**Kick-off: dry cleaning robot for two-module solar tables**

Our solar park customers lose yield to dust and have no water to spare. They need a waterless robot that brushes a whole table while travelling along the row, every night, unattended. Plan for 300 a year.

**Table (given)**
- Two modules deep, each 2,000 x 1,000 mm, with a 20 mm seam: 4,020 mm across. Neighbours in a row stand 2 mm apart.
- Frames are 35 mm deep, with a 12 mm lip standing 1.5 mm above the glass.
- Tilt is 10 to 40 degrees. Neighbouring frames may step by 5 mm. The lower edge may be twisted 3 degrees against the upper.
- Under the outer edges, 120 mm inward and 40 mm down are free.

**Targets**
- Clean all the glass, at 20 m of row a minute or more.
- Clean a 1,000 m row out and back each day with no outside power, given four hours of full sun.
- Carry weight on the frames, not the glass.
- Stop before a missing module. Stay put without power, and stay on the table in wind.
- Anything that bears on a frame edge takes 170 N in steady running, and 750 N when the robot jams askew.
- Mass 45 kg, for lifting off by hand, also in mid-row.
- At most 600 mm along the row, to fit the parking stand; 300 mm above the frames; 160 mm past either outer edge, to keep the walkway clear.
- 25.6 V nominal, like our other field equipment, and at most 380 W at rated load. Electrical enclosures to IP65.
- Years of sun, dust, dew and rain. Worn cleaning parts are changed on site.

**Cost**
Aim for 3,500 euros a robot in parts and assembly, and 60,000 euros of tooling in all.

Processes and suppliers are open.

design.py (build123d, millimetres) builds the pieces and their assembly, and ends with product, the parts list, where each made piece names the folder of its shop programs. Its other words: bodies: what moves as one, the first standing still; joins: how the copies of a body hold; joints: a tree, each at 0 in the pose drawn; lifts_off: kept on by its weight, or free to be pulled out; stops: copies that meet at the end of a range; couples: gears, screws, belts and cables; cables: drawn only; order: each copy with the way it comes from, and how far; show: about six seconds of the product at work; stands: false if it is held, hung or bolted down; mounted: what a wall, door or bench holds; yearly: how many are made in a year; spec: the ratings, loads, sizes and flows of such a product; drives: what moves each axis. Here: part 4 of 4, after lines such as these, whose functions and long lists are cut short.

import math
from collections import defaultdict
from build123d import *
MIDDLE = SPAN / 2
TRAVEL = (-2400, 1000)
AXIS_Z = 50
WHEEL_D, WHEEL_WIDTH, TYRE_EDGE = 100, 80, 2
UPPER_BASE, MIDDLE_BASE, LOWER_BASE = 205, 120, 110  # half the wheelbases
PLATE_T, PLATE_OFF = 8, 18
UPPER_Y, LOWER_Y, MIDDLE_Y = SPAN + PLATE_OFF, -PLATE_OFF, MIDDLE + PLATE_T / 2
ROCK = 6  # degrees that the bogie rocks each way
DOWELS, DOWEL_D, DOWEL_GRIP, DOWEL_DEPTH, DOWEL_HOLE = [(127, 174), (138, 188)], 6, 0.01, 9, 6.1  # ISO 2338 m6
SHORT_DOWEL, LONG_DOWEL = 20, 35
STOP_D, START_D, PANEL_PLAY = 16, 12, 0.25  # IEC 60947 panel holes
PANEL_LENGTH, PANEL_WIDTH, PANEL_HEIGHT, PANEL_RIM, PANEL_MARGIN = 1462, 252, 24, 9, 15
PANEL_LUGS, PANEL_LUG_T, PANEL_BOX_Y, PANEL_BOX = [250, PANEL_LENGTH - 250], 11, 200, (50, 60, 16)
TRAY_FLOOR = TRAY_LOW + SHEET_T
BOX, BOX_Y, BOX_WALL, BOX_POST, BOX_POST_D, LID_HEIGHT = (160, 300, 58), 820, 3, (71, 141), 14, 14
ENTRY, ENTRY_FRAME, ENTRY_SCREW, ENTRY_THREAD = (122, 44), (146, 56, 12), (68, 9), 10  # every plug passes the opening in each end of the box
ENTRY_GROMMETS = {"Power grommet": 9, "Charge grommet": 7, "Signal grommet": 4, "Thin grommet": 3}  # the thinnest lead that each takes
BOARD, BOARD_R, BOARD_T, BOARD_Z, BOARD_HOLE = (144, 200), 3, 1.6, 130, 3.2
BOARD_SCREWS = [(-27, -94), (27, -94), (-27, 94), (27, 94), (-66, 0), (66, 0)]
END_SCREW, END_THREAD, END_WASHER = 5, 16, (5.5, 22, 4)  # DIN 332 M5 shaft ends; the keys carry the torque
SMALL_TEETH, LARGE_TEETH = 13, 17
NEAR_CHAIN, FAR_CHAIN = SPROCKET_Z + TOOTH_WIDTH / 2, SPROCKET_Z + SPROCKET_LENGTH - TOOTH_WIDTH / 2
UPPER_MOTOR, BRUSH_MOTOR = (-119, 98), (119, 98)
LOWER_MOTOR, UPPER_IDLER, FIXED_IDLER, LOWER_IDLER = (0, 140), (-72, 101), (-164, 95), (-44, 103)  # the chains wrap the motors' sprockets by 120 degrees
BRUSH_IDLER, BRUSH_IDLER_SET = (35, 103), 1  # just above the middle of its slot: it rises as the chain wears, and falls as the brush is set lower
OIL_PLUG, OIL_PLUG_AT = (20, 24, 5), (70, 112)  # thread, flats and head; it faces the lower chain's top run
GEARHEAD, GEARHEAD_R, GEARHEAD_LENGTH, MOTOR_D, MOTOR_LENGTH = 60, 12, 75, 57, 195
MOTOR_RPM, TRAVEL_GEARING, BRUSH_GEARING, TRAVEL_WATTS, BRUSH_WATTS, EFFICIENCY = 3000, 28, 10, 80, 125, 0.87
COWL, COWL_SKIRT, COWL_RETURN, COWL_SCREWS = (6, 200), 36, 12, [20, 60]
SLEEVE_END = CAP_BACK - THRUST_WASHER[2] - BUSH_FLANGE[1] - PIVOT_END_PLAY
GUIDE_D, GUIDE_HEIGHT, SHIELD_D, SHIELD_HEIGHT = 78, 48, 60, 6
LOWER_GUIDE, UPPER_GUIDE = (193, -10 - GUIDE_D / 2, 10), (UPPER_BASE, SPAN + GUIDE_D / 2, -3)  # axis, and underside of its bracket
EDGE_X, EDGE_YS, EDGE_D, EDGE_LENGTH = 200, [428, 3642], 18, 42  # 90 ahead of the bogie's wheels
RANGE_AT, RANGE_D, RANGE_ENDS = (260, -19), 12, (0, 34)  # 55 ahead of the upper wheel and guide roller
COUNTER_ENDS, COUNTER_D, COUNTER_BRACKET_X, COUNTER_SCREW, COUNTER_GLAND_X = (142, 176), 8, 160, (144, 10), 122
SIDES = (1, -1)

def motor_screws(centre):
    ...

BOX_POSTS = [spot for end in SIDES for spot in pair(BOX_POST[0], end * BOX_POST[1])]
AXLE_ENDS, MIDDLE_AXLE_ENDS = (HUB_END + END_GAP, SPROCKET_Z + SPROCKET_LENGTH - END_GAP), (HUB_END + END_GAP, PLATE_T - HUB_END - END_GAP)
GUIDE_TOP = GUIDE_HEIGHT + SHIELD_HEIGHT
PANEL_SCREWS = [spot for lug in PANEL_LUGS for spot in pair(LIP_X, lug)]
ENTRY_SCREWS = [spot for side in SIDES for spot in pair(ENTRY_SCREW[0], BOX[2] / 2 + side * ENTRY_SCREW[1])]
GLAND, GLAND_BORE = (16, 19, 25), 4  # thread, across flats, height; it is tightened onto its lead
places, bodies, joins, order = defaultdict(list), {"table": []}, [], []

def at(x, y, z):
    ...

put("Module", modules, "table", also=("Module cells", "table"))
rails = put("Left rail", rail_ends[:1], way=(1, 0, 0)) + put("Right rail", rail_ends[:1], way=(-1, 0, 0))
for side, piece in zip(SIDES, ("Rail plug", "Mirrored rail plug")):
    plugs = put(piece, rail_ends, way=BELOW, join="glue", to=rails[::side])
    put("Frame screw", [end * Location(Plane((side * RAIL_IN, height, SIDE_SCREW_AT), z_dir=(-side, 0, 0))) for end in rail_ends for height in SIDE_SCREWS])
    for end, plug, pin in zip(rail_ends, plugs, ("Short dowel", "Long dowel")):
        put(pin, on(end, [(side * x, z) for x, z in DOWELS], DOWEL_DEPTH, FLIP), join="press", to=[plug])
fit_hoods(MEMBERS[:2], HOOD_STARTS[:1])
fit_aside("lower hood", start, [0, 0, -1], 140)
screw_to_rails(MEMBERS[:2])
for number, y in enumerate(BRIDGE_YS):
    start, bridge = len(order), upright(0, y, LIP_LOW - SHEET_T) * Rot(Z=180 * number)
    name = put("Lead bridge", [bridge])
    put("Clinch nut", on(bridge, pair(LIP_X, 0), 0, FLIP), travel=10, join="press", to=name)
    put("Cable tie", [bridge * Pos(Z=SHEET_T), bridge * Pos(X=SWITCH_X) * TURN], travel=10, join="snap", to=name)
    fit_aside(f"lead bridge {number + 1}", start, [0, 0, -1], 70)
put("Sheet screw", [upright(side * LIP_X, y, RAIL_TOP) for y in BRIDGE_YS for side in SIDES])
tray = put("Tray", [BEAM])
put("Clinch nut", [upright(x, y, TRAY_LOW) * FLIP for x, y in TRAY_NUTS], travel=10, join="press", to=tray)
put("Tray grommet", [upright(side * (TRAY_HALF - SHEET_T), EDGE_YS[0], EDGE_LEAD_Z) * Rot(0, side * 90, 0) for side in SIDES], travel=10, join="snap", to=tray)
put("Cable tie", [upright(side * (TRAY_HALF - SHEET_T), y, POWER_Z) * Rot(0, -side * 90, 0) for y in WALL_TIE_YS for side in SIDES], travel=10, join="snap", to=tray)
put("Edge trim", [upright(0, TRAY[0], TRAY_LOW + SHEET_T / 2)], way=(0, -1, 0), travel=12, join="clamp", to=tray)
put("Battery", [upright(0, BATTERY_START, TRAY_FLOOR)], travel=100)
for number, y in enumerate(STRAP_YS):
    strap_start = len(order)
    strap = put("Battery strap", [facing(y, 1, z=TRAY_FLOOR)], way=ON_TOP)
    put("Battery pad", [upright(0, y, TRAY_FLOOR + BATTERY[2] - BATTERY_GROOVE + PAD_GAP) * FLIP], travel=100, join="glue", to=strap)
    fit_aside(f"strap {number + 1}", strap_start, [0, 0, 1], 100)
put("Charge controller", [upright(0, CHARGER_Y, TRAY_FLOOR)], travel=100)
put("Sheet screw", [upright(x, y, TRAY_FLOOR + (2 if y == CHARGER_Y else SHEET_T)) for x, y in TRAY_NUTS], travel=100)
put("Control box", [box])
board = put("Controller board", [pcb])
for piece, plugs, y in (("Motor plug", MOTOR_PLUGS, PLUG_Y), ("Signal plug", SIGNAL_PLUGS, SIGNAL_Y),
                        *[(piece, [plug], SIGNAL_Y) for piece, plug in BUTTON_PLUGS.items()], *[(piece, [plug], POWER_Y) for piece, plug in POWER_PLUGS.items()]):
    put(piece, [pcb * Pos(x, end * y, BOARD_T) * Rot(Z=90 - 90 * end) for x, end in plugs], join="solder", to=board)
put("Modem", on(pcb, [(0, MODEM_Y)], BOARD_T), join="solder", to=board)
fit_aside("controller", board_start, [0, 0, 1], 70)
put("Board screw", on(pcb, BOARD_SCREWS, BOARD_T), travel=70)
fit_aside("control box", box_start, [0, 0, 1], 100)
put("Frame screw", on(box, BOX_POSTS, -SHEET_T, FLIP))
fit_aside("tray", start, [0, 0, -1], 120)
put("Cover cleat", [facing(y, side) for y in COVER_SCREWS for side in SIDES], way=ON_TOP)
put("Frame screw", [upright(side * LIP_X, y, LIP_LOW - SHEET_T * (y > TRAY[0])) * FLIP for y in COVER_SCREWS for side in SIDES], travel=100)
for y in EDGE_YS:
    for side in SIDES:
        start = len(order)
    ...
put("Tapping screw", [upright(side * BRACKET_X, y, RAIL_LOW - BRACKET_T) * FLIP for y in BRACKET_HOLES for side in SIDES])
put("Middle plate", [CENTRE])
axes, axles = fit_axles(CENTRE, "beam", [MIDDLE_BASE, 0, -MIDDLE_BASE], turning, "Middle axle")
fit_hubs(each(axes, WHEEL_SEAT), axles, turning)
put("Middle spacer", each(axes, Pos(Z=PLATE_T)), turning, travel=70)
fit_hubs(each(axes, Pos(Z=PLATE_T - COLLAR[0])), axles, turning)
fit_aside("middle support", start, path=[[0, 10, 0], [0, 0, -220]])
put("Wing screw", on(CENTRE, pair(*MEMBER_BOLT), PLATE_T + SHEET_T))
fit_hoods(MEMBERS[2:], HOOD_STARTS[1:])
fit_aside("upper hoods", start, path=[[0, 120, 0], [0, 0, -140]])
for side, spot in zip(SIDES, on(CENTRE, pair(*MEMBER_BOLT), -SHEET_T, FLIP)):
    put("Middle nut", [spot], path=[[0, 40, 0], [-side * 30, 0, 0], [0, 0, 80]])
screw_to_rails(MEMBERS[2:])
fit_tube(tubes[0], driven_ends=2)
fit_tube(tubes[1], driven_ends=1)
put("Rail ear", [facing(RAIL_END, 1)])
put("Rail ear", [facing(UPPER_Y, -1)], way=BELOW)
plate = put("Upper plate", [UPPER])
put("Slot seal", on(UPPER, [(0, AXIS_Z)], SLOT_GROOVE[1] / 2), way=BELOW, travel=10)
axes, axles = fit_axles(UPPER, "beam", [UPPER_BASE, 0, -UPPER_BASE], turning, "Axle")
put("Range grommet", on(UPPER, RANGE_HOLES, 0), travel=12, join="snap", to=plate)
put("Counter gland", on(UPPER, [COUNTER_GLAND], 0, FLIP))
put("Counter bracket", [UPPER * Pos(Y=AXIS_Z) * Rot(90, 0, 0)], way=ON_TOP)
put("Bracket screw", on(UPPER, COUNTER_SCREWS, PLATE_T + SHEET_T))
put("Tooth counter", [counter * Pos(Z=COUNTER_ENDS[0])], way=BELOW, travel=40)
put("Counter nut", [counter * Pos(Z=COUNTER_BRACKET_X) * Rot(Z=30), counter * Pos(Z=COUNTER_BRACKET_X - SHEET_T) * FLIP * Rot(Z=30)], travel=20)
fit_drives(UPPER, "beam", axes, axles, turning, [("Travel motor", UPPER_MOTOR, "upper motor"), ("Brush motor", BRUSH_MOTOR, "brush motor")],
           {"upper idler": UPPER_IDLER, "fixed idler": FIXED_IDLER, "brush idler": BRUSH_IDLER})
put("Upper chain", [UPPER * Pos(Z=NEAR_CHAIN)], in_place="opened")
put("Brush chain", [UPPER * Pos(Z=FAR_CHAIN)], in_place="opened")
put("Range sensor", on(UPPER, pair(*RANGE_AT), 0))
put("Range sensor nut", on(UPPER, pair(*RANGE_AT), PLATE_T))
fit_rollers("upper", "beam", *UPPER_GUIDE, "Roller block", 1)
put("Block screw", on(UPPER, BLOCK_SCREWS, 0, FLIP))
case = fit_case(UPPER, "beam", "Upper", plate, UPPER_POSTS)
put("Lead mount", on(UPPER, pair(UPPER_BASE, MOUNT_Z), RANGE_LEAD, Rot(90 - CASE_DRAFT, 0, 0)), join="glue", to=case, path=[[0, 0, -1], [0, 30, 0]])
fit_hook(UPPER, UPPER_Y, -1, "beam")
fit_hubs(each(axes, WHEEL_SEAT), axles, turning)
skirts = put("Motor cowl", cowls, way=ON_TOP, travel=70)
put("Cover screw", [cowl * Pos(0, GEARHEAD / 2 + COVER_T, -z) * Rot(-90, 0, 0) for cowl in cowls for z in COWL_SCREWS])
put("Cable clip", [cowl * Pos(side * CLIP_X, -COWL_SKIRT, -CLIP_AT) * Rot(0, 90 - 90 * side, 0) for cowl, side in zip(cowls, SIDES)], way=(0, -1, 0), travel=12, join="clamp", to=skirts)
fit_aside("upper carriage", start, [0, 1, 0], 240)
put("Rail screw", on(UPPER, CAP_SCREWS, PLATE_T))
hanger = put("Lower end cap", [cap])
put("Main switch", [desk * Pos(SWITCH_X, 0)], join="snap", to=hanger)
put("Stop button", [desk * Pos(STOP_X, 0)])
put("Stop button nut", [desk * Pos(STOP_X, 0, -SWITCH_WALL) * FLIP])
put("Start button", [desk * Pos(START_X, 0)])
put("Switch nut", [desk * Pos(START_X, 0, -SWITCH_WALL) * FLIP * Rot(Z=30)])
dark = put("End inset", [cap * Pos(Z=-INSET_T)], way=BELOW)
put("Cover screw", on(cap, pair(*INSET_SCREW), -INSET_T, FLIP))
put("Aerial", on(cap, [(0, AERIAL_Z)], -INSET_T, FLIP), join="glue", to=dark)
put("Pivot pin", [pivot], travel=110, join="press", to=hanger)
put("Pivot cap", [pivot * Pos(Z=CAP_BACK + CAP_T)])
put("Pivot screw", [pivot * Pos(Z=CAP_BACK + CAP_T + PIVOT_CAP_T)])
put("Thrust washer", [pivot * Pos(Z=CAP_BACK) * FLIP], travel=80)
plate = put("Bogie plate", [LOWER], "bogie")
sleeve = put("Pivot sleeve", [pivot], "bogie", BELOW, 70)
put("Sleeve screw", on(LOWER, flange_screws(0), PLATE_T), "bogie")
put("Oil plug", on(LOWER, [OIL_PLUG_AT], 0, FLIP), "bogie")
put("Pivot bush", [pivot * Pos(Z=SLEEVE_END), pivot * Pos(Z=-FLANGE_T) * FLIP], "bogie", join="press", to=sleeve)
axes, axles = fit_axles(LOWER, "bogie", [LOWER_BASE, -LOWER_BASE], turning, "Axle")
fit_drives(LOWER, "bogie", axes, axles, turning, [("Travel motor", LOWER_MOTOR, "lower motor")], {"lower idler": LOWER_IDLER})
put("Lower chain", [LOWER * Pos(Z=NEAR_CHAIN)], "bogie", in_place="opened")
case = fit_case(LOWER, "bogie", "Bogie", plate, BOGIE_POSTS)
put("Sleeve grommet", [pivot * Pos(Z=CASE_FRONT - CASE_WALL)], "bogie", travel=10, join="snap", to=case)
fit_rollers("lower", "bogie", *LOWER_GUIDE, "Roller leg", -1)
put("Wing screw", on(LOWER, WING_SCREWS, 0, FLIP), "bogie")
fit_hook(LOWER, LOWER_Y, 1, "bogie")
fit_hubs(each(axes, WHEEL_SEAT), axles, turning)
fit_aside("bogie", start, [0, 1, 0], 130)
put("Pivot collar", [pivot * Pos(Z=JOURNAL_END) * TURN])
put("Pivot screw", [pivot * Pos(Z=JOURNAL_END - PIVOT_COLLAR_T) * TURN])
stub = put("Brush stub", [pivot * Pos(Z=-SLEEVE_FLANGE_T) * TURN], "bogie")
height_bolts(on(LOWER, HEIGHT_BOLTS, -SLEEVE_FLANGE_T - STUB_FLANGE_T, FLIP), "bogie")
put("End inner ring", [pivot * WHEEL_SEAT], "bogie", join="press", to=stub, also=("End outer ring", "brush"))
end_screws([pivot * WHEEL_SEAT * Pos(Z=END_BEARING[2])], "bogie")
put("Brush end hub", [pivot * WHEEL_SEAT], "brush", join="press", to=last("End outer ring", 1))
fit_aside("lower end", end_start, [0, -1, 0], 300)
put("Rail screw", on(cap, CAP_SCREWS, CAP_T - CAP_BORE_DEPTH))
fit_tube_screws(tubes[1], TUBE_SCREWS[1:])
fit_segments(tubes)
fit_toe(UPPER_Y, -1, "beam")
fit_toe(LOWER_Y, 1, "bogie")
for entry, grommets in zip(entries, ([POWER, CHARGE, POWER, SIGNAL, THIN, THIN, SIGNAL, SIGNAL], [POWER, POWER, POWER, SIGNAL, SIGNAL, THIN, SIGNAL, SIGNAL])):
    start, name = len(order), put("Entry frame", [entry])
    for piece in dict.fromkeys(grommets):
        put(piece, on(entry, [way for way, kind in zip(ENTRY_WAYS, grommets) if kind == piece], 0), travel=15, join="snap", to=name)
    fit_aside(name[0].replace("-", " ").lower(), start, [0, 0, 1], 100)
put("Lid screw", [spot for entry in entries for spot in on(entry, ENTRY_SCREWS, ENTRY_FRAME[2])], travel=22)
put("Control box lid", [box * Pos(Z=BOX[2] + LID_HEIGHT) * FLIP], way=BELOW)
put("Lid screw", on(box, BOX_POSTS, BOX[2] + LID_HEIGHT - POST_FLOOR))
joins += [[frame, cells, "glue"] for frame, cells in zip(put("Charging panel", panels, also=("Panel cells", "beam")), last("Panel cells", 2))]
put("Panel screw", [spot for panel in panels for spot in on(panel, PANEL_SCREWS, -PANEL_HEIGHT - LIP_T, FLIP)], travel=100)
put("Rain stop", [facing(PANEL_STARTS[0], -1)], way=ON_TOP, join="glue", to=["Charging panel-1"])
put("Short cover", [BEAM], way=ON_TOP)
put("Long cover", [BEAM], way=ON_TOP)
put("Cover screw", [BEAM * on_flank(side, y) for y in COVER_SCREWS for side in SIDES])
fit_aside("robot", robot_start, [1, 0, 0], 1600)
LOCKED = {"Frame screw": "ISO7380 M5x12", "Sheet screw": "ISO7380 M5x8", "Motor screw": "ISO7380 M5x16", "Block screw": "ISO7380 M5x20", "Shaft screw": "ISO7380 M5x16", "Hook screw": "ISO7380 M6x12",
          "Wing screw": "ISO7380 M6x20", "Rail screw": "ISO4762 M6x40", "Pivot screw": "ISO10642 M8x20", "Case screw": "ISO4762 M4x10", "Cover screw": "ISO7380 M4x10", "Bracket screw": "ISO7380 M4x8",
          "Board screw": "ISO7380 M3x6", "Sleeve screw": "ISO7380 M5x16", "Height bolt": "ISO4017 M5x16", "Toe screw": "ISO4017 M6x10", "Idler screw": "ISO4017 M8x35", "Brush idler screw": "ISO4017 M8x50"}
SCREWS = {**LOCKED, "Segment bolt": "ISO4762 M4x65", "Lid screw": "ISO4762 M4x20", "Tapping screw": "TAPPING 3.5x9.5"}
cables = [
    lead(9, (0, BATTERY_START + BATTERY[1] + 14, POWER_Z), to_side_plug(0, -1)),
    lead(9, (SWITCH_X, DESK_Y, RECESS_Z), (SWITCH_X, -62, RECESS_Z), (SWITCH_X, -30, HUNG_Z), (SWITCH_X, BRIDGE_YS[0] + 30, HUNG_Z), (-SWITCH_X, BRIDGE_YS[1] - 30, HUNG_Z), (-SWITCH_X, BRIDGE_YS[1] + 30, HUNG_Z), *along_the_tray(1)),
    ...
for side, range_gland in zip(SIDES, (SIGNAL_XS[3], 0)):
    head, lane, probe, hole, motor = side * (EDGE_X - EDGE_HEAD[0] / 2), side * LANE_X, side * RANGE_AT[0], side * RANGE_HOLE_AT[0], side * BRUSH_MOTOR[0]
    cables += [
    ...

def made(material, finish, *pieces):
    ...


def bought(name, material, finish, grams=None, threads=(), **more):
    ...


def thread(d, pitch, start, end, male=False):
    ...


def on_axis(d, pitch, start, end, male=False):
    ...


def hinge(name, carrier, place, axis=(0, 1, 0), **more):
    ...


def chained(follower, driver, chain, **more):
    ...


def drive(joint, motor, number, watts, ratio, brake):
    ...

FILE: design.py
def sweep_to(travel, brush, seconds):
    rolled = {name: math.degrees(2 * travel / WHEEL_D) for name in ("upper right wheel", "lower right wheel", "middle right wheels", "middle left wheels")}
    guided = {f"upper {side} roller": -math.degrees(2 * travel / GUIDE_D) for side in ("right", "left")}
    return {"move": {"travel": travel, "brush": brush, **rolled, **guided}, "seconds": seconds, "steady": True}


DARK, GREEN, BLACK, BRIGHT, STEEL = "#4b4c4e paint", "#d3e6e2 paint", "black plastic", "aluminium", "stainless steel"
TRAVEL_UNIT = f"brushless planetary gear motor 24 V {TRAVEL_WATTS} W {TRAVEL_GEARING}:1 with Hall sensors, spring brake with latching hand release, and sealed plug, IP65"
BRUSH_UNIT = f"brushless planetary gear motor 24 V {BRUSH_WATTS} W {BRUSH_GEARING}:1 with Hall sensors and sealed plug, IP65"
MODULE, PANEL, ENCLOSURE, IDLER = "solar module 2000 x 1000 x 35", "solar panel 12 V 55 W, 22 cells under 2 mm toughened glass, with junction box IP65", "polycarbonate enclosure IP66 300 x 160 x 72 with lid seal, two entry openings and brass inserts", "idler sprocket 06B 13 teeth on a sealed ball bearing"
AXLE_BEARING, ROLLER_BEARING = "BEARING 6002-2RS", "BEARING 6001-2RS"
SELF_ALIGNING = "self-aligning ball bearing 2202-2RS, 15 x 35 x 14"
GEARHEAD_THREADS = [thread(5, 0.8, (x, y, 0), (x, y, -11)) for x, y in motor_screws((0, 0))] + [thread(4, 0.7, (0, GEARHEAD / 2, -z), (0, GEARHEAD / 2 - 11, -z)) for z in COWL_SCREWS]
SHAFT_THREAD = on_axis(END_SCREW, 0.8, AXLE_ENDS[1], AXLE_ENDS[1] - END_THREAD)
BOX_THREADS = ([thread(5, 0.8, (*post, 0), (*post, 13)) for post in BOX_POSTS] + [thread(4, 0.7, (*post, BOX[2]), (*post, BOX[2] - 13)) for post in BOX_POSTS]
               + [thread(3, 0.5, (*boss, BOARD_Z - TRAY_FLOOR), (*boss, BOARD_Z - TRAY_FLOOR - 6)) for boss in BOARD_SCREWS]
               + [thread(4, 0.7, (x, end * BOX[1] / 2, z), (x, end * (BOX[1] / 2 - ENTRY_THREAD), z)) for x, z in ENTRY_SCREWS for end in SIDES])
TABLE, TRAVEL_RATIO = bodies["table"], TRAVEL_GEARING * LARGE_TEETH / SMALL_TEETH

product = {
    "name": "Solar panel cleaning robot",
    "yearly": 300,
    "pieces": {
        **made("aluminium 6063-T6", "#e4e5e6 paint", "Left rail", "Right rail"),
        **made("aluminium 6063-T6", BRIGHT, "Rail plug", "Mirrored rail plug", "Cover cleat", "Brush tube"),
        **made("aluminium 6061-T6", DARK, "Lower end cap", "Rail ear", "Upper plate", "Middle plate", "Bogie plate", "Roller block"),
        **made("aluminium A356", DARK, "Roller leg"),
        **made("aluminium 6061-T6", "#303133 paint", "Bearing housing", "Brush housing", "Pivot sleeve", "Pivot cap", "Roller shield"),
        **made("aluminium 6061-T6", BRIGHT, "Bearing spacer", "Sprocket spacer", "Middle spacer", "Idler spacer", "Brush idler spacer", "Roller spacer", "Pivot collar", "Roller hub", "Brush hub", "Tube insert", "Brush end hub", "Brush stub"),
        **made("aluminium 5052-H32", BRIGHT, "Cross member", "Brush hood", "Tray", "Lead bridge", "Battery strap", "Counter bracket"),
        **made("aluminium 5052-H32", DARK, "Sensor bracket"),
        **made("aluminium 5052-H32", GREEN, "Short cover", "Long cover", "Motor cowl"),
        **made("stainless steel 303", STEEL, "Axle", "Middle axle", "Pivot pin", "Roller axle"),
        **made("stainless steel 304", STEEL, "Hook", "Hook toe"),
        **made("ASA", "#4b4c4e plastic", "Upper case", "Bogie case"),
        **made("ASA", BLACK, "End inset"),
        **made("aluminium A380", "#1d1d1f paint", "Wheel hub"),
        **made("rubber EPDM", "black rubber", "Wheel tyre", "Roller tyre"),
        **made("foam", "black rubber", "Upper gasket", "Bogie gasket", "Rain stop"),
        **made("FR4", "green plastic", "Controller board"),
        "Module": bought(MODULE, "aluminium", "#dcdddd paint", prop=True),
        "Module cells": bought(MODULE, "silicon", "#4a4b50 plastic", prop=True),
        # A panel weighs 3 kg: glass 1.8, encapsulant and back sheet 0.4, frame 0.5, junction box 0.1, and its cells 0.2
        "Charging panel": bought(PANEL, "aluminium", "white paint", 2800, [thread(5, 0.8, (*lug, -PANEL_HEIGHT), (*lug, PANEL_LUG_T - PANEL_HEIGHT)) for lug in PANEL_SCREWS]),
        "Panel cells": bought(PANEL, "silicon", "#4f5055 plastic", 200),
        "Brush segment": bought("half-shell roller brush segment 116 x 50 x 496, four helical bands of microfibre pile locked in the slots of a PP shell", "microfibre fabric", "#2b2b2e plastic", 200),
        "Spider": bought("polyurethane spider for a backlash-free jaw coupling, size 19, 92 Shore A, 10 N m", "TPU", "yellow plastic"),
        "Travel motor": bought(TRAVEL_UNIT, "aluminium", "#2a2a2c paint", 1550, GEARHEAD_THREADS),
        "Travel motor shaft": bought(TRAVEL_UNIT, "steel", "steel", 85, SHAFT_THREAD),
        "Brush motor": bought(BRUSH_UNIT, "aluminium", "#2a2a2c paint", 1500, GEARHEAD_THREADS),
        "Brush motor shaft": bought(BRUSH_UNIT, "steel", "steel", 85, SHAFT_THREAD),
        "Motor sprocket": bought("sprocket 06B 13 teeth, bore 14 with keyway", "steel", "blackened steel"),
        "Axle sprocket": bought("sprocket 06B 17 teeth, bore 15 with keyway", "steel", "blackened steel"),
        "Brush sprocket": bought("sprocket 06B 13 teeth, bore 15 with keyway", "steel", "blackened steel"),
        "Idler sprocket": bought(IDLER, "steel", "blackened steel"),
        "Idler race": bought(IDLER, "steel", "steel"),
        "Upper chain": bought("roller chain 06B-1, nickel-plated, 107 links with one offset link", "steel", "steel", 400),
        "Lower chain": bought("roller chain 06B-1, nickel-plated, 72 links", "steel", "steel", 270),
        "Brush chain": bought("roller chain 06B-1, nickel-plated, 42 links", "steel", "steel", 155),
        "Bearing inner ring": bought(AXLE_BEARING, "steel", "steel"),
        "Bearing outer ring": bought(AXLE_BEARING, "steel", "steel"),
        "Roller inner ring": bought(ROLLER_BEARING, "steel", "steel"),
        "Roller outer ring": bought(ROLLER_BEARING, "steel", "steel"),
        "End inner ring": bought(SELF_ALIGNING, "steel", "steel", 18),
        "End outer ring": bought(SELF_ALIGNING, "steel", "steel", 37),
        # Seals and bushes are sold oversize and drawn as pressed in
        "Lip seal": bought("shaft seal DIN 3760 A 20 x 32 x 7", "rubber NBR", "black rubber", 5),
        "Pivot bush": bought("flanged plain bush 25 x 28 x 16", "acetal (POM)", "#c9c3a8 plastic"),
        "Thrust washer": bought("support washer DIN 988 S 25 x 35 x 2", STEEL, STEEL),
        "Key": bought("parallel key DIN 6885 A 5 x 5 x 18", STEEL, STEEL),
        "Battery": bought("LiFePO4 battery 25.6 V 15 Ah IP65 with protection board, thermistor, fuse and sealed plug", "ABS", "#25507f plastic", 3200),
        "Control box": bought(ENCLOSURE, "PC", "light grey plastic", 390, BOX_THREADS),
        "Control box lid": bought(ENCLOSURE, "PC", "light grey plastic", 220),
        "Entry frame": bought("split cable entry frame 146 x 56 with gasket, for eight slit grommets, IP66", "PA6", BLACK, 85),
        **{piece: bought(f"slit entry-frame grommet for a lead of {d} to {d + 1}, sealing and gripping, IP66", "TPE", "grey plastic") for piece, d in ENTRY_GROMMETS.items()},
        "Charge controller": bought("MPPT buck-boost solar charge controller, 10 to 40 V in, 28.4 V 5 A out for LiFePO4, potted, IP67", "aluminium", BRIGHT, 180),
        # Each header is soldered and its plug latches into it; the two are drawn as one piece
        "Motor plug": bought("Mini-Fit Jr. right-angle header and keyed plug, 14 poles, 13 A", "PA6", "white plastic", 14),
        "Power plug": bought("XT60PW-M right-angle header and keyed plug, 2 poles for 4 mm2, 30 A, 60 A peak", "PA6", "yellow plastic", 9),
        "Switch plug": bought("XT60PW-F right-angle header and keyed plug, 2 poles for 4 mm2, 30 A, 60 A peak", "PA6", "yellow plastic", 9),
        "Charge plug": bought("XT30PW-M right-angle header and keyed plug, 2 poles for 1.5 mm2, 15 A", "PA6", "yellow plastic", 3),
        "Signal plug": bought("Mini-Fit Jr. upright header and keyed plug, 4 poles", "PA6", "white plastic", 3),
        "Stop plug": bought("Micro-Fit 3.0 upright header and keyed plug, 2 poles, 5 A", "PA6", BLACK, 2),
        "Start plug": bought("JST XH upright header and keyed plug, 2 poles, 3 A", "PA6", "white plastic", 1),
        "Modem": bought("LTE-M modem module 3.3 V with aerial socket", "FR4", "#27408b plastic", 8),
        "Aerial": bought("flat LTE aerial, self-adhesive", "ABS", BLACK, 8),
        "Edge sensor": bought("ultrasonic sensor M18 x 1, 24 V, IP67", "PBT", "#c8c8c8 plastic", 30, on_axis(EDGE_D, 1, 0, 8 - EDGE_LENGTH, True)),
        "Range sensor": bought("optical range sensor M12 x 1, 5 to 60 mm, 24 V, IP67", STEEL, STEEL, 20, on_axis(RANGE_D, 1, *RANGE_ENDS[::-1], True)),
        "Tooth counter": bought("inductive proximity sensor M8 x 1, 24 V, IP67", STEEL, STEEL, 9, on_axis(COUNTER_D, 1, 0, COUNTER_ENDS[1] - COUNTER_ENDS[0], True)),
        "Main switch": bought("sealed snap-in rocker switch 30 A 28 V with potted leads, IP65", "PA6", BLACK, 22),
        "Stop button": bought("latching mushroom stop button 16 mm, twist to release, 2 A 24 V, opening contact, IP65", "PA6", BLACK, 14, on_axis(STOP_D, 1, 0, -12, True)),
        "Start button": bought("push button 12 mm, 24 V, IP65", "PA6", BLACK, 6, on_axis(START_D, 0.75, 0, -12, True)),
        "Counter gland": bought("split cable gland M16 x 1.5 with NBR insert, IP66", "PA6", BLACK, 8, on_axis(GLAND[0], 1.5, 0, -PLATE_T, True)),
        "Oil plug": bought("blanking plug M20 x 1.5 with NBR O-ring", "PA6", BLACK, 5, on_axis(OIL_PLUG[0], 1.5, 0, -PLATE_T, True)),
        "Cable way grommet": bought("grommet for a 32 hole", "rubber EPDM", "black rubber"),
        "Tray grommet": bought("slit grommet for a 16 hole in a 1.5 wall", "rubber EPDM", "black rubber"),
        "Range grommet": bought("slit grommet for a 12 hole in an 8 wall", "rubber EPDM", "black rubber"),
        "Sleeve grommet": bought("oil-proof grommet for a 42 hole in a 3 wall, bore 35", "rubber NBR", "black rubber"),
        "Cable clip": bought("edge clip with cable tie", "PA6", BLACK),
        "Cable tie": bought("push-mount cable tie for a 6.5 hole, UV-stable", "PA6", BLACK),
        "Lead mount": bought("self-adhesive cable mount with tie, UV-stable", "PA6", BLACK),
        "Edge trim": bought("clip-on edge trim for 1.5 sheet, 164 long", "PVC", BLACK),
        "Battery pad": bought("self-adhesive EPDM foam tape 20 x 3", "foam", "black rubber"),
        "Idler seal": {"bought": "ORING 40x1.5", "material": "rubber NBR", "finish": "black rubber"},
        "Slot seal": bought("O-ring 44 x 1.5, greased", "rubber NBR", "black rubber"),
        "Sealing washer": bought("NBR bonded sealing washer M4, 4.1 x 7 x 1", STEEL, STEEL),
        "Tube screw": bought("flanged button head screw ISO 7380-2 M4 x 10 with locking patch", STEEL, "blackened steel", None, on_axis(4, 0.7, 0, -10, True)),
        "Panel screw": bought("flanged button head screw ISO 7380-2 M5 x 12 with locking patch", STEEL, STEEL, None, on_axis(5, 0.8, 0, -12, True)),
        "Edge sensor nut": bought("sensor nut M18 x 1", "PBT", "#c8c8c8 plastic", 2, on_axis(EDGE_D, 1, 0, 4)),
        "Switch nut": bought("panel nut M12 x 0.75", "brass", "blackened steel", None, on_axis(START_D, 0.75, 0, 3)),
        "Stop button nut": bought("panel nut M16 x 1", "brass", "blackened steel", None, on_axis(STOP_D, 1, 0, 3)),
        "End washer": bought("shaft-end washer 22 x 5.5 x 4", STEEL, "blackened steel"),
        **{piece: {"bought": size + " with locking patch" * (piece in LOCKED), "material": STEEL, "finish": "blackened steel" if piece in ("Cover screw", "Rail screw", "Pivot screw", "Shaft screw") else STEEL} for piece, size in {
            **SCREWS, "Range sensor nut": "ISO4035 M12x1", "Counter nut": "ISO4035 M8x1", "Idler nut": "ISO4032 M8", "Middle nut": "ISO7040 M6", "Segment nut": "ISO10511 M4", "Clinch nut": "CLINCH M5",
            "Idler washer": "ISO7089 M8", "Toe washer": "ISO7089 M6", "Height washer": "ISO7089 M5", "Short dowel": f"ISO2338 {DOWEL_D}x{SHORT_DOWEL}", "Long dowel": f"ISO2338 {DOWEL_D}x{LONG_DOWEL}"}.items()}},
    "bodies": bodies,
    "joins": joins,
    "joints": [
        # The robot hangs on its upper guide rollers; on a level table it may wander 10 to the lower ones. Its sensors end the travel.
        # It rests on the frames, but its hooks let it rise by only 10, so it comes off at a row's end, or upward once their toes are unbolted
        {"name": "travel", "type": "slide", "on": "table", "moves": "beam", "at": at(0, MIDDLE, 0), "axis": [1, 0, 0], "range": list(TRAVEL), "lifts_off": True},
        # The bogie rocks only as far as the table twists under it.
        hinge("bogie", "beam", (0, LOWER_Y - SLEEVE_END / 2, AXIS_Z), range=[-ROCK, ROCK]),
        hinge("brush", "beam", (0, MIDDLE, AXIS_Z)),
        hinge("brush motor", "beam", (-BRUSH_MOTOR[0], UPPER_Y, BRUSH_MOTOR[1])),
        hinge("brush idler", "beam", (-BRUSH_IDLER[0], UPPER_Y + FAR_CHAIN, BRUSH_IDLER[1])),
        hinge("upper motor", "beam", (-UPPER_MOTOR[0], UPPER_Y, UPPER_MOTOR[1])),
        hinge("upper idler", "beam", (-UPPER_IDLER[0], UPPER_Y + NEAR_CHAIN, UPPER_IDLER[1])),
        hinge("fixed idler", "beam", (-FIXED_IDLER[0], UPPER_Y + NEAR_CHAIN, FIXED_IDLER[1])),
        hinge("lower motor", "bogie", (LOWER_MOTOR[0], LOWER_Y, LOWER_MOTOR[1])),
        hinge("lower idler", "bogie", (LOWER_IDLER[0], LOWER_Y - NEAR_CHAIN, LOWER_IDLER[1])),
        *[joint for side, name in zip(SIDES, ("right", "left")) for joint in (
            hinge(f"upper {name} wheel", "beam", (side * UPPER_BASE, UPPER_Y, AXIS_Z)),
            hinge(f"middle {name} wheels", "beam", (side * MIDDLE_BASE, MIDDLE, AXIS_Z)),
            hinge(f"lower {name} wheel", "bogie", (side * LOWER_BASE, LOWER_Y, AXIS_Z)),
            hinge(f"upper {name} roller", "beam", (side * UPPER_GUIDE[0], UPPER_GUIDE[1], UPPER_GUIDE[2] - GUIDE_TOP / 2), (0, 0, 1)),
            hinge(f"lower {name} roller", "bogie", (side * LOWER_GUIDE[0], LOWER_GUIDE[1], LOWER_GUIDE[2] - GUIDE_TOP / 2), (0, 0, 1)))]],
    "stops": [{"joint": "bogie", "at": ROCK, "between": ["Bogie plate-1", "Right rail-1"]}, {"joint": "bogie", "at": -ROCK, "between": ["Bogie plate-1", "Left rail-1"]}],
    "couples": [chained("brush motor", "brush", "Brush chain"), chained("brush idler", "brush", "Brush chain"),
                chained("fixed idler", "upper right wheel", "Upper chain", crossed=True), *[couple for end in ("upper", "lower") for couple in (
        chained(f"{end} left wheel", f"{end} right wheel", f"{end.title()} chain"),
        chained(f"{end} motor", f"{end} right wheel", f"{end.title()} chain"),
        chained(f"{end} idler", f"{end} right wheel", f"{end.title()} chain", crossed=True))]],
    "drives": [drive("upper right wheel", "Travel motor", 1, TRAVEL_WATTS, TRAVEL_RATIO, True), drive("lower right wheel", "Travel motor", 2, TRAVEL_WATTS, TRAVEL_RATIO, True),
               drive("brush", "Brush motor", 1, BRUSH_WATTS, BRUSH_GEARING, False)],
    "cables": cables,
    "order": order,
    "show": [sweep_to(-1750, 6300, 4.2), sweep_to(-1000, 3600, 1.8)],
    "stands": False,
    "mounted": TABLE,
    "spec": {"grams": 45000, "volts": 25.6, "watts": 380, "ip": 65,
             "loads": [{"on": "Roller axle-1", "newtons": 750, "way": [0, 1, 0]}, {"on": "Roller axle-2", "newtons": 170, "way": [0, 1, 0]}, {"on": "Roller axle-4", "newtons": 750, "way": [0, -1, 0]}]
             + [{"joint": "upper right wheel", "newton_metres": 8}, {"joint": "lower right wheel", "newton_metres": 8}, {"joint": "brush", "newton_metres": 3.5}]},
}
